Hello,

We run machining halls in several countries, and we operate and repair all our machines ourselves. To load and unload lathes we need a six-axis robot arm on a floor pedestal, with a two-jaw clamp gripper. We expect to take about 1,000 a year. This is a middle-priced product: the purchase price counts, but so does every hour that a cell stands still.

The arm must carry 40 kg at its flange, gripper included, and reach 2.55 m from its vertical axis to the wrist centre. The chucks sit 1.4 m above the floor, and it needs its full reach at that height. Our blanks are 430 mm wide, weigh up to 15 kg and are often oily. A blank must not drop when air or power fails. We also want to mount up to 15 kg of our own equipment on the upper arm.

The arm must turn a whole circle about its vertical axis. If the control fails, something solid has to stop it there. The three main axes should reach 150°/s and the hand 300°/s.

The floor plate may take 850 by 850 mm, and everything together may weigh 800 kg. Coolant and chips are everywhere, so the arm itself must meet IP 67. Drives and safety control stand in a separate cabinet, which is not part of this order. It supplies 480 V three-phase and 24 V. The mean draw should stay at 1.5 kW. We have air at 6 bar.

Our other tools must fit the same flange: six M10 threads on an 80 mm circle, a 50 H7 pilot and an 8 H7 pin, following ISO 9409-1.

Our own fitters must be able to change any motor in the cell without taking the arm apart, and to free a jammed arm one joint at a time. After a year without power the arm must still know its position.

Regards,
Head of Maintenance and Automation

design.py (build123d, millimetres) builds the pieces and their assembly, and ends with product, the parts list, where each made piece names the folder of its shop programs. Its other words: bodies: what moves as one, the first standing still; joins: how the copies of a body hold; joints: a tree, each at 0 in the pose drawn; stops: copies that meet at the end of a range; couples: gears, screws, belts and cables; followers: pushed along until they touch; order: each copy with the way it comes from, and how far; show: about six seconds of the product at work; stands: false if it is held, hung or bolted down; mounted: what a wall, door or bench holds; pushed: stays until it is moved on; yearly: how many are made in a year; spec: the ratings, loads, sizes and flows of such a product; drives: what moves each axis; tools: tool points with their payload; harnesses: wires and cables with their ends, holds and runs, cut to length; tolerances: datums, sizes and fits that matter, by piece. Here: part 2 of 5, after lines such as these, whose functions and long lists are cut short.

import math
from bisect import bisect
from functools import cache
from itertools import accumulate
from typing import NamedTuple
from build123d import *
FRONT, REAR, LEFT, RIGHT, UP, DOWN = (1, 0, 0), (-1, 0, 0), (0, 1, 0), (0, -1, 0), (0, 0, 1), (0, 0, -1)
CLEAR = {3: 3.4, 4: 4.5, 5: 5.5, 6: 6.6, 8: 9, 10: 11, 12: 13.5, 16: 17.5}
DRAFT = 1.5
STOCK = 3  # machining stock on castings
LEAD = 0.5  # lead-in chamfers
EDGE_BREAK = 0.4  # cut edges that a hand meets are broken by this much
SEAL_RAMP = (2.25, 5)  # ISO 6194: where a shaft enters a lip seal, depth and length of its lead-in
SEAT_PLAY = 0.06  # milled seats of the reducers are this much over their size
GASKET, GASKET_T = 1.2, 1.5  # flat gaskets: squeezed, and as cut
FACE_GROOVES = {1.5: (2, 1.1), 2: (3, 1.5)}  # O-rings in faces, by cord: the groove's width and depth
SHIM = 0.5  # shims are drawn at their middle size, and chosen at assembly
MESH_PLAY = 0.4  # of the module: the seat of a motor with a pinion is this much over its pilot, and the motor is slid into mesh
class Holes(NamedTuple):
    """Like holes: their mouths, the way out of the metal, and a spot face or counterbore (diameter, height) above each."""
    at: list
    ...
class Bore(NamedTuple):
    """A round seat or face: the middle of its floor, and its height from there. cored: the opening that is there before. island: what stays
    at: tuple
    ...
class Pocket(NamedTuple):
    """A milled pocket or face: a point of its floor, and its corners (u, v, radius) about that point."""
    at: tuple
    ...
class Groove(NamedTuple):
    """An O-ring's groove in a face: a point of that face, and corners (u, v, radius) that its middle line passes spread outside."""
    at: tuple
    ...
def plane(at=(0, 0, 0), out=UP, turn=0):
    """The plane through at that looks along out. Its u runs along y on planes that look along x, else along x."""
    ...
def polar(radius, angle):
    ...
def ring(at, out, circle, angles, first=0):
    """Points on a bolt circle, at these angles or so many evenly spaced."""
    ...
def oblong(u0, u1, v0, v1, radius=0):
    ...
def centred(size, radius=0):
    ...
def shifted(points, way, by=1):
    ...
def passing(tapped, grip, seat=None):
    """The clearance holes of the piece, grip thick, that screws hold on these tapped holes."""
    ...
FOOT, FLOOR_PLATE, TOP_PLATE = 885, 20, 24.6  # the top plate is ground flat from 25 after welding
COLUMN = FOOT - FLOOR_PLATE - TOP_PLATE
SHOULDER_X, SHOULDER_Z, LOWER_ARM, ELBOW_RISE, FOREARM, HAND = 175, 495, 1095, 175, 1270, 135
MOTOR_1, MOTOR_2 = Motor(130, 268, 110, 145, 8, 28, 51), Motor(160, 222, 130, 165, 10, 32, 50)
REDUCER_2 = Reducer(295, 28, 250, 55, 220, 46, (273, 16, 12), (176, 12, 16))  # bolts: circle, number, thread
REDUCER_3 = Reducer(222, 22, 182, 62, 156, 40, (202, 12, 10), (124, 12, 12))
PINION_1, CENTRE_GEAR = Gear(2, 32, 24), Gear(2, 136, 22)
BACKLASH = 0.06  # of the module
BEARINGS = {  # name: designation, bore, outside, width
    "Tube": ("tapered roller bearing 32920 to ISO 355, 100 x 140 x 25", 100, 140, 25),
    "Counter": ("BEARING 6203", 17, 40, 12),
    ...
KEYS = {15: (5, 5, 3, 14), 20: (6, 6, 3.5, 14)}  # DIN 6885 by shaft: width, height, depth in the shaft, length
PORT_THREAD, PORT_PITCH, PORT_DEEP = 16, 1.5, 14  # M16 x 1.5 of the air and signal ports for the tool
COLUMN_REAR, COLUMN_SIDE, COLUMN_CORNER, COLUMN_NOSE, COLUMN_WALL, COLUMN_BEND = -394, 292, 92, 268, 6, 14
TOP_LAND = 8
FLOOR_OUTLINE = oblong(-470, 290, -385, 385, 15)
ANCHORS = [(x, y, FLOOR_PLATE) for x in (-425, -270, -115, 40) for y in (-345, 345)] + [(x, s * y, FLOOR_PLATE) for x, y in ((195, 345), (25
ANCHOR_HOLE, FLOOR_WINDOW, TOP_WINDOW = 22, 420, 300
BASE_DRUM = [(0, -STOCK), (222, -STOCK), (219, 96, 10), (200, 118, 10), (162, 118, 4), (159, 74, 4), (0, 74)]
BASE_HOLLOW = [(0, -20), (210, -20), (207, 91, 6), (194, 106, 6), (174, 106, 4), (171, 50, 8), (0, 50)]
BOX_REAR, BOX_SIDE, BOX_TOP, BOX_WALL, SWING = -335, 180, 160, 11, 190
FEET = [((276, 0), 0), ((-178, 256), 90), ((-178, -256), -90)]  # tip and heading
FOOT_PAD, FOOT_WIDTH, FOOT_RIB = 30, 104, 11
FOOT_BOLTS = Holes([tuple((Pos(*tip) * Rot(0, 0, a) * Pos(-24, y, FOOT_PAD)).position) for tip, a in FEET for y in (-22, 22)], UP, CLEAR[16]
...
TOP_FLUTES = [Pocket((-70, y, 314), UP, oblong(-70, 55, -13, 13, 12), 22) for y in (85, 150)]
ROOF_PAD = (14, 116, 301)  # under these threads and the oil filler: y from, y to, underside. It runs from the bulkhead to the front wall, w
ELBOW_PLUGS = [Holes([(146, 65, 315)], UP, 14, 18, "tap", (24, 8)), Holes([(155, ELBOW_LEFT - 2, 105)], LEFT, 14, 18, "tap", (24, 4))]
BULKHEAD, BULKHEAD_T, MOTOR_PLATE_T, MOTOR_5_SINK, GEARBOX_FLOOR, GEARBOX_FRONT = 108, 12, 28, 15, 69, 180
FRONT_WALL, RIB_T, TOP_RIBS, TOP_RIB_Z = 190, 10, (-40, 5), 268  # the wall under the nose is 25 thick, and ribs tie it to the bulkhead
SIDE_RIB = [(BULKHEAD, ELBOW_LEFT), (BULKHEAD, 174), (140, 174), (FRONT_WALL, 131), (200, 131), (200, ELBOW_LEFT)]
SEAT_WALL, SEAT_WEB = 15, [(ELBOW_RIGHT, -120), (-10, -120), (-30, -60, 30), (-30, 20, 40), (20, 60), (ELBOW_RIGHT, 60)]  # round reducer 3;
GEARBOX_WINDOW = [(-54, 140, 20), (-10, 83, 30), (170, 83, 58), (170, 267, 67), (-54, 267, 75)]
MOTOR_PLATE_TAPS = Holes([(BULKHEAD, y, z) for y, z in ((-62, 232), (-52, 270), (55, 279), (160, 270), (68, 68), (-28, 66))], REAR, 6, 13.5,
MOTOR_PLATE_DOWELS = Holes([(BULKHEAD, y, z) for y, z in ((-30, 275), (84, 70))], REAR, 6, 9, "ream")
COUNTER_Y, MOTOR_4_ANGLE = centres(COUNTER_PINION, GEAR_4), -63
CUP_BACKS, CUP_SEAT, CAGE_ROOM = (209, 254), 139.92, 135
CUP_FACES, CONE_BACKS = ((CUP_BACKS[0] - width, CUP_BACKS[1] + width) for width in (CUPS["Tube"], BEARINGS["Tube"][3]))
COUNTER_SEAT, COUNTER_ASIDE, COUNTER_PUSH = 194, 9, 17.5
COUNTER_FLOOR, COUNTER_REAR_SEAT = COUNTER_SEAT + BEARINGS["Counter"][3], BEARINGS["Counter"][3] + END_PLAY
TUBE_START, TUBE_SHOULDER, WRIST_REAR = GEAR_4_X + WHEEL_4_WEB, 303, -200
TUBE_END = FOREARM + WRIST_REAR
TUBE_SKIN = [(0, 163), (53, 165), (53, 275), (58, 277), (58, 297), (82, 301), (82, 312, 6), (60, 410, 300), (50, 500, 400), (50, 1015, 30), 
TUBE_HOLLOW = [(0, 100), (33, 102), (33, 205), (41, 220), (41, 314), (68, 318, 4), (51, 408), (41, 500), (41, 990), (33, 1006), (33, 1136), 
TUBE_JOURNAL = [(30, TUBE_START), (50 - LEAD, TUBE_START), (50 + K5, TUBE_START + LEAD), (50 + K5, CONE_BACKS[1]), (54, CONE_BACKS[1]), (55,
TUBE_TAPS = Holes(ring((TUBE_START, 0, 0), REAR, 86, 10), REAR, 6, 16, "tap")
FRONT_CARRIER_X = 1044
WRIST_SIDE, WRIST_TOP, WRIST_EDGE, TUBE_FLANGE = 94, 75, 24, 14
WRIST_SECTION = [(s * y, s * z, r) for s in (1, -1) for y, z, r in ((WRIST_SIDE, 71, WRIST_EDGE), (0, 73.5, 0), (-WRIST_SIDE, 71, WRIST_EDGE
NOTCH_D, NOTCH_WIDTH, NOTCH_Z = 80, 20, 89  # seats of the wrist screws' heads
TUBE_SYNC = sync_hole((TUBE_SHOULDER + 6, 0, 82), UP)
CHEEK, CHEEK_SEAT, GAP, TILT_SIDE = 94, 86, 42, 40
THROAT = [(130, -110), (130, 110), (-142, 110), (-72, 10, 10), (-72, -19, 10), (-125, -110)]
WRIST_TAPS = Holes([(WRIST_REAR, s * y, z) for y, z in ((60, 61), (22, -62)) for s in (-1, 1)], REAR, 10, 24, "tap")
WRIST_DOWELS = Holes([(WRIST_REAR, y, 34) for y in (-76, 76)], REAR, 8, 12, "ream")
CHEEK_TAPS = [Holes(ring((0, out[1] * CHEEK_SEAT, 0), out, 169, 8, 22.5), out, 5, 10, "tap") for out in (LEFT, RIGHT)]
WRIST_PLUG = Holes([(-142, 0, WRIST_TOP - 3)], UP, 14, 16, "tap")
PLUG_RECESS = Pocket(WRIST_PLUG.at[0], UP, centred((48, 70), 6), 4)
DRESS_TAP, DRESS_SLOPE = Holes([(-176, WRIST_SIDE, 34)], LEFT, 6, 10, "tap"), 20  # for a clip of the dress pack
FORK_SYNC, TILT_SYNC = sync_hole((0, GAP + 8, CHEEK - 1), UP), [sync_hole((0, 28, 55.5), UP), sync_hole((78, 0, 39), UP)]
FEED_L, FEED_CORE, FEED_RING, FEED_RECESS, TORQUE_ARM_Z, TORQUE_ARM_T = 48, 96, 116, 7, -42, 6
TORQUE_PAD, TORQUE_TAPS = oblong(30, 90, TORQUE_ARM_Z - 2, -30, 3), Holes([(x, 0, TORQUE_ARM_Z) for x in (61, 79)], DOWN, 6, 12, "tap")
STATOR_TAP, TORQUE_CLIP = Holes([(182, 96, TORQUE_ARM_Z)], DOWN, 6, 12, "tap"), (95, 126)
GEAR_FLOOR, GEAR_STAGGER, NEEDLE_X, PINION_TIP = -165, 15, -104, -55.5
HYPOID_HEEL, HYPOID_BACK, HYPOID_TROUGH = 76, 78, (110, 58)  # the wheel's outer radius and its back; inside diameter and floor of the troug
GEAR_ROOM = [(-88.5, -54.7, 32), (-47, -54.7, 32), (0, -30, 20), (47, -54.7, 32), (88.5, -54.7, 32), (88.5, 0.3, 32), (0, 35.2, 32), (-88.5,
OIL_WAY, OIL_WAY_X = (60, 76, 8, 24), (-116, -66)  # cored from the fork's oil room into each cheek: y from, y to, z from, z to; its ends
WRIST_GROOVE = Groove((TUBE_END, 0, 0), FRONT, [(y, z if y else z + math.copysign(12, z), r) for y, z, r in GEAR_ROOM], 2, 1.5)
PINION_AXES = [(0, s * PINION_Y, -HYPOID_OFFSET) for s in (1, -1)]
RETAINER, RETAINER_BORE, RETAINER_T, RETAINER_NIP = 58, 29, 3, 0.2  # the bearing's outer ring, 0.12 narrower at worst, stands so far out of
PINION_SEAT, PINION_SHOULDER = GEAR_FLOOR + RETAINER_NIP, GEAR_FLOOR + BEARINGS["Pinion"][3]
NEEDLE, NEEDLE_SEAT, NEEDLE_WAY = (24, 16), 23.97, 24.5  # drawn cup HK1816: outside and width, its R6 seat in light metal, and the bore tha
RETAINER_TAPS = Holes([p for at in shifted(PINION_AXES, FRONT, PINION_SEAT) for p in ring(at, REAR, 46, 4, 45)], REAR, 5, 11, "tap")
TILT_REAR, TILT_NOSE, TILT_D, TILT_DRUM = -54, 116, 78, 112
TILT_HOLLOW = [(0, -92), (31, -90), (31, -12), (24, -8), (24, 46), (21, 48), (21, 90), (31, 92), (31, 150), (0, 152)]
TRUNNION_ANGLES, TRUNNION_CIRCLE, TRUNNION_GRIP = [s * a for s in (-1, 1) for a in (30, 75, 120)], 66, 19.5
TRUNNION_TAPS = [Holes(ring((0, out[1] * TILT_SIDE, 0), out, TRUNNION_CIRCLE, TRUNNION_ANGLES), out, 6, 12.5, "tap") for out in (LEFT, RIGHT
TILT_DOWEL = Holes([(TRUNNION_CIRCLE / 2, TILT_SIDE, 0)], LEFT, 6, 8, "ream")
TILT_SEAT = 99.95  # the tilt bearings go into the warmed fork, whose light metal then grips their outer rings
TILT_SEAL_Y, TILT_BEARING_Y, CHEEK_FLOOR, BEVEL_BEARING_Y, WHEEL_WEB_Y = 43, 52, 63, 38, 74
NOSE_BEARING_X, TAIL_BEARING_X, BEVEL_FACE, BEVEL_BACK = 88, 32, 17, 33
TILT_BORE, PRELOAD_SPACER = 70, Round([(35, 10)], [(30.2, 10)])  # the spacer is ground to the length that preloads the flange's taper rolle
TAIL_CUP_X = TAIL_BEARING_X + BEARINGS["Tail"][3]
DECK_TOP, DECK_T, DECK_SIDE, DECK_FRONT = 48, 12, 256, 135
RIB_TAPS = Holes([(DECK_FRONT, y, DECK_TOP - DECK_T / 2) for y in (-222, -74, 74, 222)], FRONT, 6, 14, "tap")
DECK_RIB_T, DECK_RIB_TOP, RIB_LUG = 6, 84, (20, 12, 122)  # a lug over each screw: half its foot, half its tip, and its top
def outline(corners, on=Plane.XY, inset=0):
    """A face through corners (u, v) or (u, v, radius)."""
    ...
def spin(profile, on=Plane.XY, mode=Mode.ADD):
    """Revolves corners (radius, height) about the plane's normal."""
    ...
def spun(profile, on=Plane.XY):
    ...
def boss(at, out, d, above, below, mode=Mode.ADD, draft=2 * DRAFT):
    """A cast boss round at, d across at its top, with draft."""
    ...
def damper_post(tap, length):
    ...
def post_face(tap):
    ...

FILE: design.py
def contour(shape):
    """The half section of a Round, with a lead-in on each outer corner and a ramp up each slight step."""
    def stairs(steps):
        return [p for (d, z), low in zip(steps, [shape.start] + [z for _, z in steps]) for p in ((d / 2, low), (d / 2, z))]
    top = shape.outside[-1][1]
    inside = list(shape.inside) + ([] if shape.inside and shape.inside[-1][1] == top else [(0, top)])
    points, out = [Vector(p) for p in stairs(shape.outside) + stairs(inside)[::-1]], []
    for before, here, after in zip(points[-1:] + points, points, points[1:] + points[:1]):
        a, b = before - here, after - here
        short, long = sorted((a, b), key=lambda side: side.length)
        if not here.X or b.cross(a).Z <= 0 or LEAD / 2 < short.length <= 2.4 * LEAD:
            out.append(here)
        elif here.Y in shape.ramps and (here.X, here.Y) in stairs(shape.outside):
            out += [here + side.normalized() * SEAL_RAMP[bool(side.Y)] for side in (a, b)]
        elif short.length > LEAD:
            out += [here + a.normalized() * LEAD, here + b.normalized() * LEAD]
        else:
            out.append(here + long.normalized() * 2 * LEAD)
    return [(p.X, p.Y) for p in out]


def turn(shape):
    spin(contour(shape))
    for root, low, high in shape.grooves:
        spin(oblong(root / 2, root / 2 + 3, low, high), mode=Mode.SUBTRACT)


def drilled(holes):
    """Diameter and full depth of the drill that goes first."""
    if holes.kind == "tap":
        return round(holes.d - holes.pitch + 0.01, 1), holes.depth + 2 * holes.pitch
    return (round(holes.d - 0.2, 1), holes.depth + 0.5) if holes.kind == "ream" else (holes.d, holes.depth)


def machine(cuts):
    """Takes holes, bores, pockets and grooves out of the part that is being built."""
    for cut in cuts:
        if isinstance(cut, Pocket):
            extrude(outline(cut.corners, plane(cut.at, cut.out)), cut.height, mode=Mode.SUBTRACT)
        elif isinstance(cut, Groove):
            width, depth = FACE_GROOVES[cut.cord]
            outside, inside = (outline(cut.corners, plane(cut.at, cut.out), side * width / 2 - cut.spread) for side in (-1, 1))
            extrude(outside - inside, -depth, dir=cut.out, mode=Mode.SUBTRACT)
        elif isinstance(cut, Bore):
            r = cut.d / 2
            mouth = [(r, cut.height - LEAD), (r + LEAD, cut.height)] if cut.fit else [(r, cut.height)]
            spin([(cut.island / 2, 0), (r, 0), *mouth, (cut.island / 2, cut.height)], plane(cut.at, cut.out), Mode.SUBTRACT)
        else:
            (core, deep), r = drilled(cut), cut.d / 2
            profile = [(0, -deep - core / 2 / math.tan(math.radians(cut.point / 2))), (core / 2, -deep)]
            profile += [(core / 2, -cut.depth), (r, -cut.depth), (r, 0)] if cut.kind != "drill" else [(r, 0)]
            profile += [(cut.seat[0] / 2, 0), (cut.seat[0] / 2, cut.seat[1]), (0, cut.seat[1])] if cut.seat else [(0, 0)]
            with Locations(*[plane(p, cut.out) for p in cut.at]):
                add(Solid.revolve(outline(profile, Plane.XZ), 360, Axis.Z), mode=Mode.SUBTRACT)


def seen_from_rear(corners):
    """Corners (y, z) for a plane that looks to the rear."""
    return [(c[0], -c[1], *c[2:]) for c in corners]


def flank(gear):
    """Points (radius, half angle of the tooth) of a 20 degree involute: root, top of its bevel, foot of the flank, its middle, tip."""
    module, pitch, pressure = gear.module, gear.module * gear.teeth / 2, math.radians(20)
    base, middle = pitch * math.cos(pressure), pitch + gear.shift * module
    involute = lambda r: math.tan(a := math.acos(min(base / r, 1))) - a
    half = lambda r: (math.pi / 2 + 2 * gear.shift * math.tan(pressure) - BACKLASH) / gear.teeth + involute(pitch) - involute(r)
    root, foot = middle - 1.25 * module, max(base, middle - module)
    return [(root, half(foot) + 0.22 * module / root), (root + 0.22 * module, half(root + 0.22 * module)), (foot, half(foot)), (middle, half(middle)), (middle + module, half(middle + module))]


def toothed(gear, low):
    """The outline of spur teeth at z = low; one tooth is centred on +x."""
    points, edges = flank(gear), []
    for k in range(gear.teeth):
        rise, fall, following = ([Vector(*polar(r, 360 * n / gear.teeth + side * math.degrees(a)), low) for r, a in points] for n, side in ((k, -1), (k, 1), (k + 1, -1)))
        for p in (rise, fall):
            undercut = (p[2] - p[1]).length > 0.1 * gear.module
            edges += [Edge.make_line(p[0], p[1]), Edge.make_line(p[1], p[2])] if undercut else [Edge.make_line(p[0], p[2])]
            edges.append(Edge.make_three_point_arc(*p[2:]))
        edges += [Edge.make_line(rise[-1], fall[-1]), Edge.make_line(fall[0], following[0])]
    return Wire(edges)


def tooth_gaps(gear, low=0):
    """Cuts spur teeth or a spline into the blank."""
    extrude(Face(Wire.make_circle(gear.tip / 2 + 2, Plane.XY.offset(low)), [toothed(gear, low)]), gear.width, dir=UP, mode=Mode.SUBTRACT)


def splined_bore(spline, high):
    extrude(Face(toothed(spline, 0)), high, dir=UP, mode=Mode.SUBTRACT)


def keyway(d, low, high, side=1):
    """DIN 6885 keyway in a hub, toward +x or -x."""
    width, height, sunk, _ = KEYS[d]
    extrude(outline(oblong(0, side * (d / 2 + height - sunk + 0.3), -width / 2, width / 2), Plane.XY.offset(low)), high - low, mode=Mode.SUBTRACT)


def keyseat(d, middle, side=1):
    """DIN 6885 keyseat in a shaft, toward +x or -x."""
    width, _, sunk, length = KEYS[d]
    return Pocket((side * (d / 2 - sunk), 0, middle), (side, 0, 0), centred((width, length), width / 2), sunk + 0.5)


def section(z, x0, x1, y0, y1, fullness, parting):
    """A rounded section at height z that is widest on the parting plane and leans in from there."""
    x, half, edges = (x0 + x1) / 2, (x1 - x0) / 2, []
    for high in (y1 - parting, y0 - parting):
        lean = math.tan(math.radians(2 * DRAFT)) * abs(high)
        turns = [k * math.pi / 400 for k in range(401)]
        rise = [math.sin(t) ** (2 / fullness) if 0 < k < 400 else 0 for k, t in enumerate(turns)]
        fine = [Vector(x + (half - lean * r) * math.copysign(abs(math.cos(t)) ** (2 / fullness), math.cos(t)), parting + high * r, z) for t, r in zip(turns, rise)]
        run = [0, *accumulate((b - a).length for a, b in zip(fine, fine[1:]))]
        spots = [(bisect(run, s := run[-1] * k / 16) - 1, s) for k in range(1, 16)]
        points = [fine[0], *(fine[i] + (fine[i + 1] - fine[i]) * ((s - run[i]) / (run[i + 1] - run[i])) for i, s in spots), fine[-1]]
        ways = [Vector(-lean, way * high, 0).normalized() * (run[-1] / 16) for way in (1, -1)]
        edges.append(Edge.make_spline(points, ways, parameters=list(range(17)), scale=False))
    return Wire(edges)


def limb(rows, parting, wall=0, count=14):
    """A smooth solid along z through rows, or the room inside its wall."""
    rows = [(z, x0 + wall, x1 - wall, y0 + wall, y1 - wall, n) for z, x0, x1, y0, y1, n in rows]
    rates = [[(v - u) / (b[0] - a[0]) for u, v in zip(a, b)] for a, b in zip(rows, rows[1:])]
    slopes = [rates[0], *([2 * p * q / (p + q) if p * q > 0 else 0 for p, q in zip(a, b)] for a, b in zip(rates, rates[1:])), rates[-1]]
    sections = []
    for i in range(count):
        z = rows[0][0] + i * (rows[-1][0] - rows[0][0]) / (count - 1)
        k = min(bisect([r[0] for r in rows], z), len(rows) - 1) - 1
        h = rows[k + 1][0] - rows[k][0]
        t = (z - rows[k][0]) / h
        row = [(1 + 2 * t) * (1 - t) ** 2 * a + t * (1 - t) ** 2 * h * p + t * t * (3 - 2 * t) * b + t * t * (t - 1) * h * q for a, b, p, q in zip(rows[k], rows[k + 1], slopes[k], slopes[k + 1])]
        sections.append(section(*row, parting))
    return Solid.make_loft(sections)


def cushion(corners, right, left, edge, wall=0):
    """A side view drawn out both ways from y = 0 with draft and rounded edges, or the room inside its wall."""
    with BuildPart() as body:
        side = outline(corners, Plane.XZ, wall)
        add(Solid.extrude_taper(side, (0, right + wall, 0), DRAFT))
        add(Solid.extrude_taper(side, (0, wall - left, 0), DRAFT).mirror(Plane.XZ))
        ends = body.faces().sort_by(Axis.Y)
        fillet(ends[0].edges() + ends[-1].edges(), edge - wall)
    return body.part


def block(x0, x1, y0, y1, z0, z1, mode=Mode.ADD):
    extrude(outline(oblong(x0, x1, y0, y1), Plane.XY.offset(z0)), z1 - z0, mode=mode)


def finished(skin, cores, cuts):
    """A casting: its skin less its cores, then machined."""
    with BuildPart() as casting:
        add(skin)
        for core in cores:
            add(core, mode=Mode.SUBTRACT)
        machine(cuts)
    return casting.part


def make_turned(shape, cuts=()):
    with BuildPart() as piece:
        turn(shape)
        machine(cuts)
    return piece.part


def make_wheel(shape, gear, keyed=0, cuts=(), low=0):
    with BuildPart() as wheel:
        turn(shape)
        tooth_gaps(gear, low)
        if keyed:
            keyway(keyed, shape.start, shape.outside[-1][1])
        machine(cuts)
    return wheel.part


# ---- Pedestal
NOSE_RADIUS = (COLUMN_SIDE ** 2 + (COLUMN_NOSE - COLUMN_CORNER) ** 2) / (2 * (COLUMN_NOSE - COLUMN_CORNER))
NOSE_ANGLE = math.degrees(math.asin(COLUMN_SIDE / NOSE_RADIUS))
SHELL_END = COLUMN_CORNER - COLUMN_WALL * math.cos(math.radians(NOSE_ANGLE))
TOP_RADIUS, TOP_SIDE = NOSE_RADIUS + TOP_LAND, COLUMN_SIDE + TOP_LAND
TOP_CHORD = math.sqrt(TOP_RADIUS ** 2 - TOP_SIDE ** 2)
TOP_OUTLINE = [*[(COLUMN_REAR - TOP_LAND, y, COLUMN_BEND + COLUMN_WALL + TOP_LAND) for y in (TOP_SIDE, -TOP_SIDE)],
               *[(COLUMN_NOSE - NOSE_RADIUS + x, y, r) for x, y, r in ((TOP_CHORD, -TOP_SIDE, 0), (TOP_RADIUS ** 2 / TOP_CHORD, 0, TOP_RADIUS), (TOP_CHORD, TOP_SIDE, 0))]]
TOP_PLATE_CUTS = [Holes([(x, y, TOP_PLATE) for x, y, _ in FOOT_BOLTS.at], UP, 16, TOP_PLATE + 4, "tap"), Holes(shifted(FOOT_DOWELS.at, UP, TOP_PLATE), UP, FOOT_DOWELS.d, TOP_PLATE + 4, "ream")]


def make_floor_plate():
    with BuildPart() as plate:
        extrude(outline(FLOOR_OUTLINE), FLOOR_PLATE)
        chamfer(plate.edges().filter_by(Plane.XY), EDGE_BREAK)
        with Locations(*ANCHORS):
            Hole(ANCHOR_HOLE / 2)
        with Locations((COLUMN_NOSE - NOSE_RADIUS, 0)):
            Hole(FLOOR_WINDOW / 2)
    return plate.part


def seam_edges(wall, x):
    return [wall.edges().sort_by_distance((x, y, COLUMN / 2))[0] for y in (-COLUMN_SIDE, COLUMN_SIDE)]


def make_column_shell():
    with BuildPart() as shell:
        for wall, mode in ((0, Mode.ADD), (COLUMN_WALL, Mode.SUBTRACT)):
            x, y, radius = COLUMN_REAR + wall, COLUMN_SIDE - wall, COLUMN_BEND + COLUMN_WALL - wall
            extrude(outline([(SHELL_END, -y), (SHELL_END, y), (x, y, radius), (x, -y, radius)]), COLUMN, mode=mode)
        chamfer(seam_edges(shell, SHELL_END), EDGE_BREAK)
    return shell.part


def make_column_front():
    with BuildPart() as front:
        centre = (COLUMN_NOSE - NOSE_RADIUS, 0, 0)
        start = Plane(centre, x_dir=polar(1, -NOSE_ANGLE), z_dir=polar(1, -NOSE_ANGLE - 90))
        revolve(outline(oblong(NOSE_RADIUS - COLUMN_WALL, NOSE_RADIUS, 0, COLUMN), start), Axis(centre, UP), 2 * NOSE_ANGLE)
        chamfer(seam_edges(front, COLUMN_CORNER), EDGE_BREAK)
    return front.part


def make_top_plate():
    with BuildPart() as plate:
        extrude(outline(TOP_OUTLINE), TOP_PLATE)
        Hole(TOP_WINDOW / 2)
        machine(TOP_PLATE_CUTS)
    return plate.part


# ---- Base
BASE_CUTS = [
    Pocket((0, 0, 0), DOWN, oblong(-345, 282, -262, 262), STOCK, True),
    passing(CARRIER_1_TAPS, CARRIER_1_Z - DECK_UNDER, (28, 4)),
    Bore(BOTTOM_AT, DOWN, BOTTOM_PLATE + 2, BOTTOM_AT[2], BOTTOM_OPENING - 4), BOTTOM_GROOVE, BOTTOM_TAPS,
    Bore((0, 0, CARRIER_1_Z), UP, CARRIER_1 + SEAT_PLAY, 4, fit=True), DECK_GROOVE, Bore((0, 0, CARRIER_1_Z - SUMP[1]), UP, *SUMP), BASE_DRAIN,
    Bore((0, 0, GUIDE_Z), UP, GUIDE_D, CARRIER_1_Z - SUMP[1] - GUIDE_Z, fit=True),
    Bore((0, 0, 48), UP, GUIDE_BORE + 4, GUIDE_Z - 48),
    Pocket(PANEL_AT, UP, centred((PANEL[0] + 2, PANEL[1] + 2), 9), 3),
    Pocket((*PANEL_AT[:2], BOX_TOP - BOX_WALL - 3), UP, PANEL_WINDOW, BOX_WALL + 1), PANEL_GROOVE,
    FOOT_BOLTS, PANEL_TAPS,
    Pocket((BOX_REAR, 0, 0), REAR, seen_from_rear(oblong(-185, 185, -4, 165)), STOCK, True), BOX_TAPS, EARTH_TAP,
    Pocket((STOP_BACK, 0, 0), REAR, seen_from_rear(oblong(ANGLE_AT[1] - 46, ANGLE_AT[1] + 46, 56, 116, 11)), 2), STOP_PIVOT, ANGLE_TAPS,
]


def base_foot():
    """A bolt pad between two ribs; its tip is at x = 0."""
    with BuildPart() as foot:
        extrude(outline(oblong(-112, 0, -FOOT_WIDTH / 2, FOOT_WIDTH / 2, 10), Plane.XY.offset(-STOCK)), 112, taper=2)
        extrude(outline([(2, FOOT_PAD + 4), (2, 120), (-72, 120)], Plane.XZ), FOOT_WIDTH, both=True, mode=Mode.SUBTRACT)
        extrude(outline(oblong(-52, 30, FOOT_RIB - FOOT_WIDTH / 2, FOOT_WIDTH / 2 - FOOT_RIB, 10), plane((0, 0, 120), DOWN)), 118 - FOOT_PAD, taper=DRAFT, mode=Mode.SUBTRACT)
    return foot.part


def base_rib():
    """On the drum's shoulder, toward +x."""
    with BuildPart() as rib:
        extrude(outline(BASE_RIB, Plane.XZ), BASE_RIB_T, both=True)
        extrude(outline(oblong(180, 230, -BASE_RIB_T / 2, BASE_RIB_T / 2), Plane.XY.offset(90)), 30, taper=2 * DRAFT, mode=Mode.INTERSECT)
    return rib.part


@cache
def base_skin():
    """Drum, three feet and the rear box, which runs on into its core print."""
    foot, rib = base_foot(), base_rib()
    with BuildPart() as skin:
        extrude(outline(oblong(BOX_REAR - 60, -100, -BOX_SIDE - 3, BOX_SIDE + 3, 16), Plane.XY.offset(-STOCK)), BOX_TOP + STOCK, taper=DRAFT)
        fillet(skin.edges().group_by(Axis.Z)[-1], 9)
        with Locations(*[Pos(*tip) * Rot(0, 0, heading) for tip, heading in FEET]):
            add(foot)
        spin([(0, 60), (SWING - 2, 60), (SWING + 1, 170), (0, 170)], mode=Mode.SUBTRACT)
        spin(BASE_DRUM)
        for angle in BASE_RIBS:
            add(Rot(0, 0, angle) * rib)
    return skin.part


def stop_pocket(top, wall=0):
    """Seen along x: the foot in which the pin's tail swings, the flanks on which it leans, and the room into which it bends."""
    on_flank = lambda length: tuple((Pos(STOP_AT) * Rot(-STOP_LEAN, 0, 0) * Pos(0, STOP_BAR / 2, length)).position)[1:]
    foot, knee, side = on_flank(25), on_flank(STOP_KNEE), STOP_BEND_ROOM / 2
    half = [(foot[0], STOP_FLOOR, 4), foot, (*knee, 20), (side, knee[1] + (side - knee[0]) / math.tan(math.radians(STOP_BENT)), 4), (side, top)]
    return outline(half + [(-p[0], *p[1:]) for p in half[::-1]], Plane.YZ.offset(STOP_AT[0]), -wall)


@cache
def stop_core():
    with BuildPart() as core:
        extrude(stop_pocket(BOX_TOP + 40), STOP_SLOT / 2, both=True)
    return core.part


@cache
def base_core():
    """The hollow under the deck, the rear window and the room for the boards"""
    with BuildPart() as core:
        extrude(outline(oblong(BOX_REAR + 18, -120, BOX_WALL - BOX_SIDE, BOX_SIDE - BOX_WALL, 10), Plane.XY.offset(BOX_WALL)), BOX_TOP - 2 * BOX_WALL)
        spin([(0, 0), (200, 0), (200, 84), (216, 96), (204, 120), (204, 170), (0, 170)], mode=Mode.SUBTRACT)
        for at in PANEL_TAPS.at:
            boss(shifted([at], DOWN, 17)[0], DOWN, 14, 0, 12, Mode.SUBTRACT)
        x, y, z = EARTH_TAP.at[0]
        block(x - 2, x + 20, -BOX_SIDE, y + 12, z - 12, z + 12, Mode.SUBTRACT)
        spin(BASE_HOLLOW)
        extrude(stop_pocket(BOX_TOP, BOX_WALL), STOP_SLOT / 2 + 10, both=True, mode=Mode.SUBTRACT)
        block(STOP_BACK - 2, -178, -STOP_BLOCK / 2, STOP_BLOCK / 2, BOX_WALL - 1, 112, Mode.SUBTRACT)
        block(STOP_BACK + 6, -168, -STOP_BLOCK / 2 - 18, STOP_BLOCK / 2 + 18, 68, 112, Mode.SUBTRACT)
        block(STOP_BACK - 2, STOP_BACK + 22, ANGLE_AT[1] - ANGLE_L / 2, 0, 68, 146, Mode.SUBTRACT)
        boss(BASE_DRAIN.at[0], RIGHT, 22, 165, 0, Mode.SUBTRACT, DRAFT / 2)
        spin(oblong(BOTTOM_OPENING / 2, BOTTOM_PLATE / 2 + 6, BOTTOM_AT[2] - STOCK, 16), mode=Mode.SUBTRACT)
        revolve(outline(BOTTOM_BEAD, Plane.XZ.rotated((0, 0, -BOTTOM_BEAD_ARC / 2))), Axis.Z, BOTTOM_BEAD_ARC, mode=Mode.SUBTRACT)
        for at in BOTTOM_TAPS.at:
            boss(at, UP, 13, 18, 0, Mode.SUBTRACT)
        extrude(outline(BOX_WINDOW, Plane.YZ.offset(BOX_REAR - 10)), 30)
        block(BOX_REAR - 70, BOX_REAR - STOCK, -200, 200, -10, 180)
    return core.part


def make_base():
    return finished(base_skin(), [base_core(), stop_core()], [*BASE_CUTS, FOOT_JACKS, FOOT_DOWELS, *DRAIN_WAYS, BASE_SYNC])


def make_stop_pin():
    with BuildPart() as pin:
        extrude(outline(centred((STOP_BAR, STOP_BAR)), Plane.XY.offset(-STOP_TAIL)), STOP_TAIL + STOP_LENGTH)
        machine([STOP_PIN_HOLE])
    return pin.part


CLIP_ANGLE_CUTS = [passing(ANGLE_TAPS, ANGLE_T), BASE_CLIP_TAP]


def make_clip_angle():
    (x, y, z), (foot, back) = ANGLE_AT, ANGLE_LEGS
    with BuildPart() as angle:
        extrude(outline([(x, z), (x + foot, z), (x + foot, z + ANGLE_T), (x + ANGLE_T, z + ANGLE_T), (x + ANGLE_T, z + back), (x, z + back)], Plane.XZ.offset(-y)), ANGLE_L / 2, both=True)
        machine(CLIP_ANGLE_CUTS)
    return angle.part


LID_GRIP, LID_DEEP = 9, LID_RIM + STOCK - LID_REAR
LID_FACE, SOCKET_RECESS = plane((LID_RIM + STOCK, 0, 0), REAR), plane((LID_REAR, *SOCKET_AT[1:]), FRONT)
CONNECTOR_BOX_CUTS = [
    Pocket((LID_RIM, 0, 0), FRONT, oblong(-185, 185, 0, 165), STOCK, True), *[Bore(at, FRONT, 12, 3) for at in SMB_TAPS.at], BATTERY_TAPS,
    Pocket(SOCKET_AT, REAR, centred((SOCKET_PLATE[0] + 2, SOCKET_PLATE[1] + 2), 7), 4),
    Pocket(shifted([SOCKET_AT], FRONT, 11)[0], REAR, SOCKET_WINDOW, 11), SOCKET_GROOVE, SOCKET_PLATE_TAPS,
    passing(BOX_TAPS, LID_GRIP + GASKET, (12, 56)),
]


@cache
def connector_box_skin():
    with BuildPart() as box:
        extrude(outline(seen_from_rear(LID_OUTLINE), LID_FACE), LID_DEEP, taper=DRAFT)
        fillet(box.edges().group_by(Axis.X)[0], 5)
        extrude(outline(centred((SOCKET_PLATE[0] + 8, SOCKET_PLATE[1] + 8), 10), SOCKET_RECESS), SOCKET_AT[0] - 2 - LID_REAR, taper=2 * DRAFT, mode=Mode.SUBTRACT)
    return box.part


@cache
def connector_box_core():
    with BuildPart() as core:
        extrude(outline(seen_from_rear(LID_OUTLINE), LID_FACE, LID_WALL), LID_DEEP - LID_WALL, taper=DRAFT)
        extrude(outline(centred((SOCKET_PLATE[0] + 20, SOCKET_PLATE[1] + 20), 14), SOCKET_RECESS), SOCKET_AT[0] + 9 - LID_REAR, taper=2 * DRAFT, mode=Mode.SUBTRACT)
        for _, y, z in BOX_TAPS.at:
            lug = plane((LID_REAR, y * 1.06, z + math.copysign(10, z - BOX_TOP / 2)), FRONT)
            extrude(outline(centred((42 if y else 22, 42), 10), lug), LID_DEEP + 1, taper=DRAFT, mode=Mode.SUBTRACT)
        for at in SMB_TAPS.at + BATTERY_TAPS.at:
            boss(at, FRONT, 8, 2, 14, Mode.SUBTRACT)
        for at in SOCKET_PLATE_TAPS.at:
            boss(at, FRONT, 11, 15, 0, Mode.SUBTRACT)
    return core.part


def make_connector_box():
    return finished(connector_box_skin(), [connector_box_core()], [*CONNECTOR_BOX_CUTS, SMB_TAPS])


# ---- Turning frame
FRAME_BOLTS = passing(CASE_1_TAPS, FRAME_FLANGE)
FRAME_NOTCHES, FRAME_NOTCH = ring((0, 0, FRAME_Z + FRAME_FLANGE), UP, 388, CASE_1_ANGLES), (70, 10)  # seats of the screw heads
REDUCER_2_SEAT = Bore(REDUCER_2_AT, RIGHT, REDUCER_2.flange + 10, 44, 240)

FRAME_CUTS = [
    Bore((0, 0, FRAME_Z), DOWN, CASE_1 + 12, 6, 270), Bore((0, 0, FRAME_Z + 22), DOWN, CASE_1_SPIGOT + SEAT_PLAY, 22, 276, True),
    Bore((0, 0, FRAME_Z + 31), DOWN, CASE_1_SPIGOT - 0.5, 9, 276),  # lets the centre wheel pass
    Bore(MOTOR_1_AT, UP, 178, 6), Bore(shifted([MOTOR_1_AT], DOWN, 6)[0], UP, MOTOR_1.pilot + MESH_PLAY * PINION_1.module, 6, fit=True), MOTOR_1_GROOVE, Bore(shifted([MOTOR_1_AT], DOWN, 24)[0], UP, 76, 18),
    Bore((0, 0, SEAL_1_Z), DOWN, 90, 11, 66, True), Bore((0, 0, GUIDE_ROOM), DOWN, SLEEVE_BORE, GUIDE_ROOM - SEAL_1_Z, CABLE_WAY - 2),
    MOTOR_1_TAPS, BRACKET_TAPS, *FRAME_PLUGS,
    Bore(shifted([REDUCER_2_AT], LEFT, REDUCER_2.deep + 2)[0], RIGHT, REDUCER_2.spigot + SEAT_PLAY, REDUCER_2.deep + 2, 236, True),
    CASE_2_TAPS, post_face(DAMPER_2_TAP), DAMPER_2_TAP, FRAME_CLIP_TAP,
    Bore(MOTOR_2_AT, LEFT, 228, STOCK, 118), Bore(shifted([MOTOR_2_AT], RIGHT, 7)[0], LEFT, MOTOR_2.pilot, 7, 118, True), MOTOR_2_TAPS,
    Pocket((0, BAY_RIM, 0), LEFT, seen_from_rear(oblong(-62, 78, 292, 496, 11)), STOCK), BAY_TAPS,
]


@cache
def frame_skin():
    """Flange and neck, the lobe under motor 1, the pillar, the cable tower, and the drum for reducer 2."""
    shoulder, tower = plane((SHOULDER_X, 0, SHOULDER_Z), LEFT, 90), outline(TOWER, Plane.XZ)
    with BuildPart() as skin:
        add(limb(PILLAR, 0))
        damper_post(DAMPER_2_TAP, 80)
        spin([(0, -80), (140, -80), (136, 30), (104, 71), (104, 100), (0, 100)], shoulder, Mode.SUBTRACT)
        spin(SHOULDER_DRUM, shoulder)
        add(Solid.extrude_taper(tower, (0, TOWER_BACK, 0), DRAFT))
        add(Solid.extrude_taper(tower, (0, -BAY_RIM - STOCK, 0), DRAFT).mirror(Plane.XZ))
        with BuildPart():
            spin(FRAME_NECK)
            spin(MOTOR_1_LOBE, plane((MOTOR_1_AT[0], 0, 0)))
            extrude(outline([(-190, 148), (0, 144.2), (190, 148), (190, 291.5), (0, 295.5), (-190, 291.5)], Plane.YZ), 300, both=True, mode=Mode.INTERSECT)
        for taps in (FRAME_CLIP_TAP, BRACKET_TAPS):
            for at in taps.at:
                boss(at, taps.out, 22, 2, 12)
        boss(FRAME_PLUGS[-1].at[0], LEFT, 25, 2, 16)
        for side, half in (STOP_LUG, STOP_LUG_ROOT):
            extrude(outline(side, Plane.XZ), half, both=True, taper=DRAFT)
    return skin.part


@cache
def frame_core():
    """The oil room of axis 1, the hollow of the pillar and the cable bay"""
    with BuildPart() as core:
        add(limb(PILLAR, 0, PILLAR_WALL))
        block(66, 400, -100, 100, 215, 420, Mode.INTERSECT)
        spin(oblong(0, 160, -100, 100), plane((SHOULDER_X, 0, SHOULDER_Z), LEFT, 90), Mode.SUBTRACT)
        boss(DAMPER_2_TAP.at[0], LEFT, 56, 84, 0, Mode.SUBTRACT)
        spin(oblong(0, 39, 236, 267), plane((MOTOR_1_AT[0], 0, 0)))
        extrude(outline(CABLE_BAY, Plane.XZ.offset(-BAY_FLOOR)), -150)
        spin(FRAME_HOLLOW)
    return core.part


@cache
def shoulder_core():
    return spun(SHOULDER_HOLLOW, plane((SHOULDER_X, 0, SHOULDER_Z), LEFT, 90))


def make_frame():
    return finished(frame_skin(), [frame_core(), shoulder_core()], [REDUCER_2_SEAT, *FRAME_SYNC, *FRAME_CUTS, *[Bore(at, UP, *FRAME_NOTCH) for at in FRAME_NOTCHES], FRAME_BOLTS, FRAME_JACKS])


# ---- Lower arm
ARM_BOLTS = [passing(CARRIER_2_TAPS, ARM_FLOOR_2), passing(CARRIER_3_TAPS, ARM_FLOOR_3)]
HUB_RECESS = Bore((0, HUB_COVER_Y, 0), RIGHT, HUB_COVER + 2, HUB_COVER_T, 208)
ARM_CUTS = [
    Bore((0, ARM_SEAT_2, 0), LEFT, REDUCER_2.carrier + SEAT_PLAY, STOCK, 122, True), Bore((0, ARM_SEAT_3, LOWER_ARM), LEFT, REDUCER_3.carrier + SEAT_PLAY, STOCK, 56, True), ARM_GROOVE, ARM_DRAIN_GROOVE,
    *[Bore(at, LEFT, CORE_PLUG, 12, 44, True) for at in CORE_HOLES],
    HUB_RECESS,
    *[Bore(at, RIGHT, d, 4) for holes, d in zip([*ARM_BOLTS, ARM_DRAIN, ARM_CLIP_TAPS, ARM_EQUIPMENT_TAPS, ARM_PLUG], (27, 21, 18, 28, 22, 24)) for at in holes.at],
]
ARM_HOLES = [*ARM_BOLTS, HUB_COVER_TAPS, ARM_CLIP_TAPS, ARM_EQUIPMENT_TAPS, ARM_PLUG, ARM_DRAIN, Holes(ARM_DRAIN.at, RIGHT, 8, ARM_FLOOR_3 + 1), *ARM_SYNC]


@cache
def lower_arm_skin():
    with BuildPart() as skin:
        add(limb(ARM_ROWS, ARM_PARTING))
        for at in ARM_EQUIPMENT_TAPS.at:
            boss(at, RIGHT, 16, 2, 10)
        spin(oblong(0, 80, -80, -50), plane(out=LEFT, turn=-90), Mode.SUBTRACT)
        spin(ELBOW_HUB, plane((0, 0, LOWER_ARM), LEFT, 90))
        spin(SHOULDER_HUB, plane(out=LEFT, turn=-90))
        for at in ARM_CLIP_TAPS.at:
            boss(at, RIGHT, 22, 2, 12)
    return skin.part


@cache
def lower_arm_core():
    """Hollow from the shoulder hub to under the elbow hub, with two prints on the inner side"""
    with BuildPart() as core:
        add(limb(ARM_ROWS, ARM_PARTING, ARM_WALL))
        block(-150, 150, -250, 0, 60, LOWER_ARM - 108, Mode.INTERSECT)
        for low, high in ((-96, -50), (-200, -160)):
            spin(oblong(0, 132, low, high), plane(out=LEFT, turn=-90), Mode.SUBTRACT)
        spin(SHOULDER_HUB_HOLLOW, plane(out=LEFT, turn=-90))
        for x, y, z in CORE_HOLES:
            boss((x, y, z), LEFT, 42, 45, 14)
    return core.part


@cache
def elbow_hub_cores():
    return [spun(hollow, plane((0, 0, LOWER_ARM), LEFT, 90)) for hollow in ELBOW_HUB_HOLLOWS]


def make_lower_arm():
    return finished(lower_arm_skin(), [lower_arm_core(), *elbow_hub_cores()], [*ARM_CUTS, *ARM_HOLES, ARM_JACKS])


# ---- Elbow housing and its cover
HATCH_RECESS = Bore(HATCH_AT, LEFT, HATCH.outside[1][0] + 2, 4, 164)
ELBOW_CUTS = [
    Pocket((RIM, 0, 0), REAR, seen_from_rear(oblong(ELBOW_RIGHT - 4, ELBOW_LEFT + 4, -98, 312)), STOCK, True),
    Pocket((BULKHEAD, 0, 0), REAR, seen_from_rear([(-76, 137, 32), (-50, 114, 2), (-50, 25, 32), (195, 25, 32), (195, 291, 32), (-76, 291, 32)]), 2),
    Bore((COUNTER_SEAT, COUNTER_Y, ELBOW_RISE), REAR, 44, COUNTER_SEAT - GEARBOX_FRONT), Bore((COUNTER_FLOOR, COUNTER_Y, ELBOW_RISE), REAR, *BEARINGS["Counter"][2:], fit=True), Bore((COUNTER_FLOOR + 1, COUNTER_Y, ELBOW_RISE), REAR, 32, 1),
    COVER_TAPS, MOTOR_PLATE_TAPS, MOTOR_PLATE_DOWELS,
    Bore((NOSE_END, 0, ELBOW_RISE), FRONT, 196, 6, 118), Bore((CUP_FACES[0], 0, ELBOW_RISE), FRONT, CUP_SEAT, NOSE_END - CUP_FACES[0], 120, True),
    Bore((GEARBOX_FRONT, 0, ELBOW_RISE), FRONT, CAGE_ROOM, CUP_FACES[0] - GEARBOX_FRONT, 120), CLAMP_TAPS,
    Pocket(INLET_AT, FRONT, centred((INLET_SIZE[0] + 4, INLET_SIZE[1] + 4), 7), 8), INLET_GROOVE, TOOL_OUTLETS, Bore(shifted([INLET_AT], REAR, 18)[0], FRONT, INLET_BORE, 18), INLET_TAPS,
    Bore(REDUCER_3_AT, RIGHT, REDUCER_3.flange + 4, 17, 172), Bore(shifted([REDUCER_3_AT], LEFT, 31)[0], RIGHT, REDUCER_3.spigot + SEAT_PLAY, 31, 132, True), CASE_3_TAPS, post_face(DAMPER_3_TAP), DAMPER_3_TAP,
    HATCH_RECESS, Bore(shifted([HATCH_AT], RIGHT, 15)[0], LEFT, HATCH_BORE, 15, 164, True), HATCH_TAPS,
    EQUIPMENT_TAPS, Bore(NOSE_TAP.at[0], LEFT, 40, STOCK), NOSE_TAP, *ELBOW_PLUGS,
]


@cache
def elbow_shape(wall):
    return cushion(ELBOW_SIDE, ELBOW_RIGHT, ELBOW_LEFT, ELBOW_EDGE, wall)


@cache
def elbow_skin():
    """Behind the rim it runs on into its core print."""
    shape = elbow_shape(0)
    with BuildPart() as skin:
        spin(NOSE_ROOT, plane((0, 0, ELBOW_RISE), FRONT))
        block(0, NOSE_END, ELBOW_RIGHT + 0.5, ELBOW_LEFT, 0, 350, Mode.INTERSECT)
        add(shape)
        spin(NOSE, plane((0, 0, ELBOW_RISE), FRONT))
        damper_post(DAMPER_3_TAP, 78)
        spin(POST_3_ROOT, plane(DAMPER_3_TAP.at[0], RIGHT))
        for at in EQUIPMENT_TAPS.at:
            boss(at, UP, 22, 2, 16)
    return skin.part


@cache
def elbow_core():
    """The motor room, the gearbox ahead of the bulkhead, and the cable way under its floor"""
    room, tube = elbow_shape(ELBOW_WALL), plane((0, 0, ELBOW_RISE), FRONT)
    with BuildPart() as core:
        add(room)
        block(-200, RIM + RIM_BEAD[1], ELBOW_RIGHT, ELBOW_LEFT, -150, RIM_BEAD[2], Mode.SUBTRACT)
        add(elbow_shape(RIM_BEAD[0]))
        block(BULKHEAD - 2, BULKHEAD + BULKHEAD_T + 4, ELBOW_RIGHT, ELBOW_LEFT, 52, 350, Mode.SUBTRACT)
        block(BULKHEAD, 230, ELBOW_RIGHT, ELBOW_LEFT, GEARBOX_FLOOR, GEARBOX_FLOOR + BULKHEAD_T, Mode.SUBTRACT)
        block(FRONT_WALL, 230, ELBOW_RIGHT, ELBOW_LEFT, GEARBOX_FLOOR, 350, Mode.SUBTRACT)
        for y in TOP_RIBS:
            block(BULKHEAD, 230, y - RIB_T / 2, y + RIB_T / 2, TOP_RIB_Z, 350, Mode.SUBTRACT)
        extrude(outline(SIDE_RIB, Plane.XY.offset(ELBOW_RISE)), RIB_T / 2, both=True, mode=Mode.SUBTRACT)
        block(-90, BULKHEAD, ELBOW_RIGHT, ELBOW_RIGHT + SEAT_WALL, -150, 200, Mode.SUBTRACT)
        block(BULKHEAD, 230, ELBOW_RIGHT, ELBOW_RIGHT + SEAT_WALL, -150, GEARBOX_FLOOR, Mode.SUBTRACT)
        extrude(outline(SEAT_WEB, Plane.YZ.offset(BULKHEAD - 2)), 2 * BULKHEAD_T, mode=Mode.SUBTRACT)
        extrude(outline(GEARBOX_WINDOW, Plane.YZ.offset(BULKHEAD - 5)), BULKHEAD_T + 12)
        spin(oblong(0, 82, GEARBOX_FRONT + 1, 230), tube, Mode.SUBTRACT)
        spin([(0, -100), (128, -100), (128, -72), (114, -52), (0, -52)], plane(out=LEFT), Mode.SUBTRACT)
        block(INLET_AT[0] - 16, 230, INLET_AT[1] - 26, INLET_AT[1] + 26, -10, GEARBOX_FLOOR + 1, Mode.SUBTRACT)
        for x, y, z in TOOL_OUTLETS.at:
            boss((x, y, z), REAR, 30, 10, 0, Mode.SUBTRACT)
            block(x - 10, 230, y - 9, y + 9, z, GEARBOX_FLOOR + 1, Mode.SUBTRACT)
        block(BULKHEAD, 230, *ROOF_PAD, 350, Mode.SUBTRACT)
        spin(oblong(0, 106, -13, 0), plane(HATCH_AT, LEFT), Mode.SUBTRACT)
        for at in MOTOR_PLATE_TAPS.at:
            boss(at, FRONT, 14, 19, 0, Mode.SUBTRACT)
        for flute in TOP_FLUTES:
            extrude(outline(oblong(RIM + 12, -8, flute.at[1] - 20, flute.at[1] + 20, 19), Plane.XY.offset(flute.at[2] - ELBOW_WALL)), 33, mode=Mode.SUBTRACT)
            extrude(outline(flute.corners, plane(flute.at)), flute.height)
        for at in COVER_TAPS.at:
            extrude(outline(centred((18, 18), 6) if at[2] > 0 else oblong(-7, 7, -34, 9, 6), plane(shifted([at], REAR, 5)[0], FRONT)), 28, mode=Mode.SUBTRACT)
        boss(DAMPER_3_TAP.at[0], LEFT, 84, 88, 0, Mode.SUBTRACT)
        boss(ELBOW_PLUGS[1].at[0], RIGHT, 28, 14, 0, Mode.SUBTRACT)
        spin([(0, 170), (62, 170), (62, 194), (67, 196), (67, 330), (0, 333)], tube)
        spin([(0, -40), (88, -40), (88, -60), (68, -62), (68, -70), (87, -72), (86, -130), (0, -130)], plane(out=LEFT))  # leaves a ledge to clamp on
        spin([(0, -20), (84, -20), (83, 36), (0, 36)], plane(HATCH_AT, LEFT))
        block(-200, RIM - STOCK, -120, 220, -150, 350)
    return core.part


def make_elbow_housing():
    return finished(elbow_skin(), [elbow_core()], [*ELBOW_CUTS, *ELBOW_SYNC])


COVER_CUTS = [Pocket((RIM - GASKET, 0, 0), FRONT, oblong(ELBOW_RIGHT - 4, ELBOW_LEFT + 4, -98, 312), STOCK, True),
              *[passing(COVER_TAPS._replace(at=at), COVER_GRIP + GASKET, (d, 52)) for at, d in ((COVER_TAPS.at[:6], 26), (COVER_TAPS.at[6:], 12))]]


@cache
def elbow_cover_skin(wall=0):
    shape, rim, back = elbow_shape(wall), RIM - GASKET + STOCK, COVER_BACK + wall
    with BuildPart() as cover:
        add(shape)
        extrude(outline([(rim, ELBOW_RIGHT + wall + 0.2), (rim, ELBOW_LEFT - wall - 0.2), (back, ELBOW_LEFT - wall - 7), (back, ELBOW_RIGHT + wall + 7)]), 400, both=True, mode=Mode.INTERSECT)
    return cover.part


@cache
def elbow_cover_core():
    room = elbow_cover_skin(COVER_WALL)
    with BuildPart() as core:
        add(room)
        for at in COVER_TAPS.at:
            boss(at, FRONT, 34 if at[2] > 0 else 22, 5, 70, Mode.SUBTRACT)
    return core.part


def make_elbow_cover():
    return finished(elbow_cover_skin(), [elbow_cover_core()], COVER_CUTS)


# ---- Forearm tube
TUBE_NOTCHES = [(TUBE_END - TUBE_FLANGE - NOTCH_WIDTH, y, math.copysign(NOTCH_Z, z)) for _, y, z in WRIST_TAPS.at]
TUBE_CUTS = [
    Pocket((TUBE_END, 0, 0), FRONT, centred((200, 162)), 6, True), Bore((FRONT_CARRIER_X - 28, 0, 0), FRONT, 72, TUBE_END - FRONT_CARRIER_X + 28, 64, True),
    Holes(shifted(WRIST_TAPS.at, FRONT, FOREARM), FRONT, CLEAR[WRIST_TAPS.d], TUBE_FLANGE + 1), Holes(shifted(WRIST_DOWELS.at, FRONT, FOREARM), FRONT, WRIST_DOWELS.d, 9, "ream"),
    WRIST_GROOVE, Bore(shifted(PINION_AXES, FRONT, TUBE_END - 10)[0], FRONT, 24, 10),
    Bore((TUBE_START + 28, 0, 0), REAR, 72, 28, 64, True), TUBE_TAPS,
]


@cache
def tube_skin():
    with BuildPart() as skin:
        extrude(outline(WRIST_SECTION, Plane.YZ.offset(TUBE_END - 40)), 50)
        spin([(0, TUBE_END - 34), (50, TUBE_END - 34), (125, TUBE_END - 9), (125, TUBE_END + 2), (0, TUBE_END + 6)], Plane.YZ, Mode.INTERSECT)
        spin(TUBE_SKIN, Plane.YZ)
    return skin.part


@cache
def tube_core():
    return spun(TUBE_HOLLOW, Plane.YZ)


def make_forearm_tube():
    casting = finished(tube_skin(), [tube_core()], TUBE_CUTS)
    with BuildPart() as tube:
        add(casting)
        spin([*TUBE_JOURNAL, (86, 150), (30, 150)], Plane.YZ, Mode.SUBTRACT)
        machine([TUBE_SYNC, *[Bore(at, FRONT, NOTCH_D, NOTCH_WIDTH) for at in TUBE_NOTCHES]])
    return tube.part


# ---- Wrist fork and tilt housing
def cheek_cuts(out):
    at = lambda y: (0, out[1] * y, 0)
    return [Bore(at(CHEEK_SEAT), out, 2 * CHEEK, 9, 148), Bore(at(CHEEK_FLOOR), out, 157, CHEEK_SEAT - CHEEK_FLOOR, 84, True),
            Bore(at(HYPOID_TROUGH[1]), out, 2 * HYPOID_HEEL + 4, CHEEK_FLOOR - HYPOID_TROUGH[1], island=HYPOID_TROUGH[0]),
            Bore(at(TILT_BEARING_Y), out, TILT_SEAT, CHEEK_FLOOR - TILT_BEARING_Y, 84, True), Bore(at(GAP - 1), out, 95, TILT_BEARING_Y - GAP + 1, 84, True)]


FORK_CUTS = [
    Pocket((WRIST_REAR, 0, 0), REAR, centred((200, 162)), STOCK, True), Pocket((PINION_SEAT, 0, 0), REAR, seen_from_rear(GEAR_ROOM), PINION_SEAT - WRIST_REAR),
    *[Bore(at, REAR, BEARINGS["Pinion"][2], PINION_SHOULDER - PINION_SEAT, fit=True) for at in shifted(PINION_AXES, FRONT, PINION_SHOULDER)],
    Holes(shifted(PINION_AXES, FRONT, PINION_SHOULDER), REAR, NEEDLE_WAY, NEEDLE_X - 1 - PINION_SHOULDER), Holes(shifted(PINION_AXES, FRONT, NEEDLE_X - 1), REAR, NEEDLE_SEAT, NEEDLE[1] + 1, "ream"),
    Holes(shifted(PINION_AXES, FRONT, NEEDLE_X + NEEDLE[1]), REAR, 20, PINION_TIP + 1 - NEEDLE_X - NEEDLE[1]), RETAINER_TAPS, WRIST_TAPS, WRIST_DOWELS,
    *cheek_cuts(LEFT), *cheek_cuts(RIGHT), *CHEEK_TAPS, PLUG_RECESS, WRIST_PLUG, DRESS_TAP,
]


@cache
def fork_skin():
    """Behind the joint face it runs on into its core print."""
    body = cushion(oblong(WRIST_REAR - 60, -5, -WRIST_TOP, WRIST_TOP, 30), -WRIST_SIDE, WRIST_SIDE, WRIST_EDGE)
    top = CHEEK_SEAT + STOCK
    with BuildPart() as skin:
        add(body)
        spin([(0, -top), (CHEEK - 2.5, -top), (CHEEK, 0), (CHEEK - 2.5, top), (0, top)], plane(out=LEFT))
        for out in (LEFT, RIGHT):
            spin([(0, GAP), (43, GAP), (44, CHEEK_FLOOR + STOCK), (74, CHEEK_FLOOR + STOCK), (76, 100), (0, 100)], plane(out=out), Mode.SUBTRACT)
    return skin.part


@cache
def fork_throat():
    with BuildPart() as core:
        extrude(outline(THROAT, Plane.XZ), GAP, both=True)
    return core.part


@cache
def fork_core():
    """The oil room between and above the pinion shafts, and its ways into the cheeks"""
    with BuildPart() as core:
        extrude(outline(GEAR_ROOM, Plane.YZ.offset(WRIST_REAR - 10), STOCK), GEAR_FLOOR - STOCK - WRIST_REAR + 10)
        extrude(outline([(-175, -50), (-110, -50, 8), (-88, -10, 8), (-110, 20, 8), (-175, 20)], Plane.XZ), 28, both=True)
        extrude(outline([(-160, 8, 6), (-98, 8, 6), (-126, 61, 6), (-160, 61, 6)], Plane.XZ), 76, both=True)
        oil_way = extrude(outline(oblong(*OIL_WAY, 4), Plane.YZ.offset(OIL_WAY_X[0])), OIL_WAY_X[1] - OIL_WAY_X[0])
        mirror(oil_way, Plane.XZ)
        block(WRIST_REAR - 70, WRIST_REAR - STOCK, -110, 110, -90, 90)
    return core.part


def make_wrist_fork():
    return finished(fork_skin(), [fork_throat(), fork_core()], [*FORK_CUTS, FORK_SYNC])


TILT_CUTS = [
    *[Bore((0, out[1] * TILT_SIDE, 0), out, TILT_DRUM + 8, STOCK) for out in (LEFT, RIGHT)],
    Bore((0, TILT_SIDE - 3.5, 0), LEFT, 56, 3.5, fit=True), Bore((0, -10, 0), RIGHT, 56, TILT_SIDE - 10, fit=True), *TRUNNION_TAPS, TILT_DOWEL,
    Bore((TILT_REAR, 0, 0), REAR, TILT_D + 30, 6, 60), Bore((-8, 0, 0), REAR, TILT_BORE, -8 - TILT_REAR, 46, True), Bore((TAIL_CUP_X, 0, 0), REAR, 55, TAIL_CUP_X + 8, 40, True), Bore((TAIL_CUP_X + 3, 0, 0), REAR, 48, 3, 40),
    Bore((TILT_NOSE, 0, 0), FRONT, TILT_D + 14, 6, 60), Bore((NOSE_BEARING_X, 0, 0), FRONT, 68, TILT_NOSE - NOSE_BEARING_X, 40, True), Bore((NOSE_BEARING_X - 3, 0, 0), FRONT, 58, 3, 40),
    Pocket((0, 0, TORQUE_ARM_Z), DOWN, oblong(50, 100, -22, 22, 9), 2), TORQUE_TAPS,
]


@cache
def tilt_skin():
    side, radius = TILT_SIDE + STOCK, TILT_DRUM / 2
    with BuildPart() as skin:
        spin([(0, -side), (radius - 1.5, -side), (radius, 0), (radius - 1.5, side), (0, side)], plane(out=LEFT, turn=90))
        spin([(0, TILT_REAR - 5), (TILT_D / 2, TILT_REAR - STOCK), (TILT_D / 2, TILT_NOSE + STOCK), (0, TILT_NOSE + 5)], plane(out=FRONT, turn=45))
        extrude(outline(TORQUE_PAD, Plane.XZ), 12, both=True, taper=DRAFT)
    return skin.part


@cache
def tilt_core():
    return spun(TILT_HOLLOW, plane(out=FRONT, turn=45))


def make_tilt_housing():
    return finished(tilt_skin(), [tilt_core()], [*TILT_CUTS, *TILT_SYNC])


# ---- Sheet pieces, flat on z = 0
def about(points, origin, on):
    """Points as (u, v) of the plane through origin."""
    return [tuple(round(v, 3) for v in plane(origin, on).to_local_coords(Vector(p)))[:2] for p in points]


def grid(u, size):
    return [(u + x, y) for x, y, _ in centred(size)]


class Sheet(NamedTuple):
    """edge: corners, or a diameter. holes: (diameter, places). taps: (thread, places), and the pitch if it is a fine one."""
    thick: float
    edge: object
    holes: list = ()
    windows: list = ()
    taps: list = ()


FRAME_BRACKET_AT = (0, *BRACKET_TAPS.at[0][1:])

PANEL_HOLES = (CLEAR[5], about(PANEL_TAPS.at, PANEL_AT, UP))
BUTTON_PANEL = Sheet(PANEL_T, centred(PANEL, 8), [PANEL_HOLES, (BUTTON_HOLE, BUTTONS)], taps=[(3, BRAKE_HOLES)])
BUTTON_GUARD = Sheet(GUARD_T, centred(PANEL, 8), [PANEL_HOLES, (5, BRAKE_HOLES), (GUARD_HOLE, BUTTONS)])  # a knock lifts no brake
BOTTOM_COVER = Sheet(BOTTOM_T, BOTTOM_PLATE, [(CLEAR[6], about(BOTTOM_TAPS.at, BOTTOM_AT, DOWN))])
DAMPER_DISC = Sheet(DAMPER_CAP_T, DAMPER_CAP, [(CLEAR[6], [(0, 0)])])
RETAINER_RING = Sheet(RETAINER_T, RETAINER, [(RETAINER_BORE, [(0, 0)]), (CLEAR[5], about(RETAINER_TAPS.at[:4], PINION_AXES[0], REAR))])
TILT_SHIM = Sheet(SHIM, 86, [(80.2, [(0, 0)])])  # under each trunnion's collar: the pair preloads the tilt bearings
WHEEL_SHIM = Sheet(SHIM, 85, [(45, [(0, 0)]), (CLEAR[6], ring((0, 0, 0), UP, TRUNNION_CIRCLE, [0, *TRUNNION_ANGLES]))])  # sets the backlash of axis 5
CONNECTOR_PLATE = Sheet(SOCKET_PLATE_T, centred(SOCKET_PLATE, 6), [(CLEAR[5], about(SOCKET_PLATE_TAPS.at, SOCKET_AT, REAR)), (SIGNAL_CUTOUT, [(SIGNAL_SOCKET_U, 0)])],
                        [[(u, v, 2) for u, v in grid(POWER_SOCKET_U, POWER_CUTOUT)]], [(4, grid(POWER_SOCKET_U, POWER_PITCH)), (3, grid(SIGNAL_SOCKET_U, SIGNAL_PITCH)), (PORT_THREAD, TOOL_INLETS, PORT_PITCH)])
HARNESS_BRACKET = Sheet(BRACKET_T, [(12, -12, 8), (12, 40, 8), (-40, BRACKET_CLIP[1] + 14, 8), (BRACKET_CLIP[0] - 44, BRACKET_CLIP[1] + 14, 6), (BRACKET_CLIP[0] - 44, BRACKET_CLIP[1] - 12, 6), (-12, -12, 8)],
                        [(CLEAR[6], about(BRACKET_TAPS.at, FRAME_BRACKET_AT, RIGHT))], taps=[(6, [BRACKET_CLIP])])
HUB_PLATE = Sheet(HUB_COVER_T, HUB_COVER, [(CLEAR[6], about(HUB_COVER_TAPS.at, (0, HUB_COVER_Y, 0), RIGHT))], taps=[(6, [HUB_CLIP])])
RIB_LUGS = [(y + u, z, 4) for _, y, _ in RIB_TAPS.at for u, z in ((-RIB_LUG[0], DECK_RIB_TOP), (-RIB_LUG[1], RIB_LUG[2]), RIB_LUG[1:], (RIB_LUG[0], DECK_RIB_TOP))]
DECK_RIB = Sheet(DECK_RIB_T, [(DECK_SIDE, DECK_RIB_TOP, 4), (DECK_SIDE, 30, 4), (-DECK_SIDE, 30, 4), (-DECK_SIDE, DECK_RIB_TOP, 4), *RIB_LUGS], [(CLEAR[6], [p[1:] for p in RIB_TAPS.at])])
TORQUE_ARM = Sheet(TORQUE_ARM_T, [(52, -12, 6), (104, -12, 6), (116, 29, 2), (135, 29, 3), (135, 54, 6), (192, 84, 6), (192, 108, 6), (106, 136, 6), (84, 136, 6), (84, 98, 3), (119, 98, 4), (119, 40, 4), (52, 40, 6)],
                   [(CLEAR[6], [p[:2] for p in TORQUE_TAPS.at + STATOR_TAP.at])], taps=[(6, [TORQUE_CLIP])])
BOX_GASKET = Sheet(GASKET_T, oblong(-177, 177, 8, 158, 11), [(CLEAR[6], [p[1:] for p in BOX_TAPS.at])], [BOX_WINDOW])
ELBOW_GASKET = Sheet(GASKET_T, [(ELBOW_RIGHT + 1, -87, 32), (0, -90), (ELBOW_LEFT - 1, -84, 32), (ELBOW_LEFT - 1, 299, 32), (0, 305), (ELBOW_RIGHT + 1, 303, 32)], [(CLEAR[6], [p[1:] for p in COVER_TAPS.at])],
                     [oblong(ELBOW_RIGHT + 21, ELBOW_LEFT - 22, -61, 288, 20)])


def make_sheet(sheet):
    with BuildPart() as plate:
        with BuildSketch():
            add(outline(sheet.edge)) if isinstance(sheet.edge, list) else Circle(sheet.edge / 2)
            for window in sheet.windows:
                add(outline(window), mode=Mode.SUBTRACT)
            for d, places, *_ in [*sheet.holes, *sheet.taps]:
                with Locations(*places):
                    Circle(d / 2, mode=Mode.SUBTRACT)
        extrude(amount=sheet.thick)
    return plate.part


def make_button_panel():
    return make_sheet(BUTTON_PANEL)


def make_button_guard():
    return make_sheet(BUTTON_GUARD)


def make_bottom_plate():
    return make_sheet(BOTTOM_COVER)


def make_damper_cap():
    return make_sheet(DAMPER_DISC)


def make_bearing_retainer():
    return make_sheet(RETAINER_RING)


def make_tilt_shim():
    return make_sheet(TILT_SHIM)


def make_wheel_shim():
    return make_sheet(WHEEL_SHIM)


def make_connector_plate():
    return make_sheet(CONNECTOR_PLATE)


def make_harness_bracket():
    return make_sheet(HARNESS_BRACKET)


def make_torque_arm():
    return make_sheet(TORQUE_ARM)


def make_deck_rib():
    return make_sheet(DECK_RIB)


def make_hub_cover():
    return make_sheet(HUB_PLATE)


def make_box_gasket():
    return make_sheet(BOX_GASKET)


def make_elbow_gasket():
    return make_sheet(ELBOW_GASKET)


def make_brake_board():
    return make_sheet(Sheet(BOARD_T, centred(BRAKE_BOARD), [(3.2, BRAKE_HOLES)]))
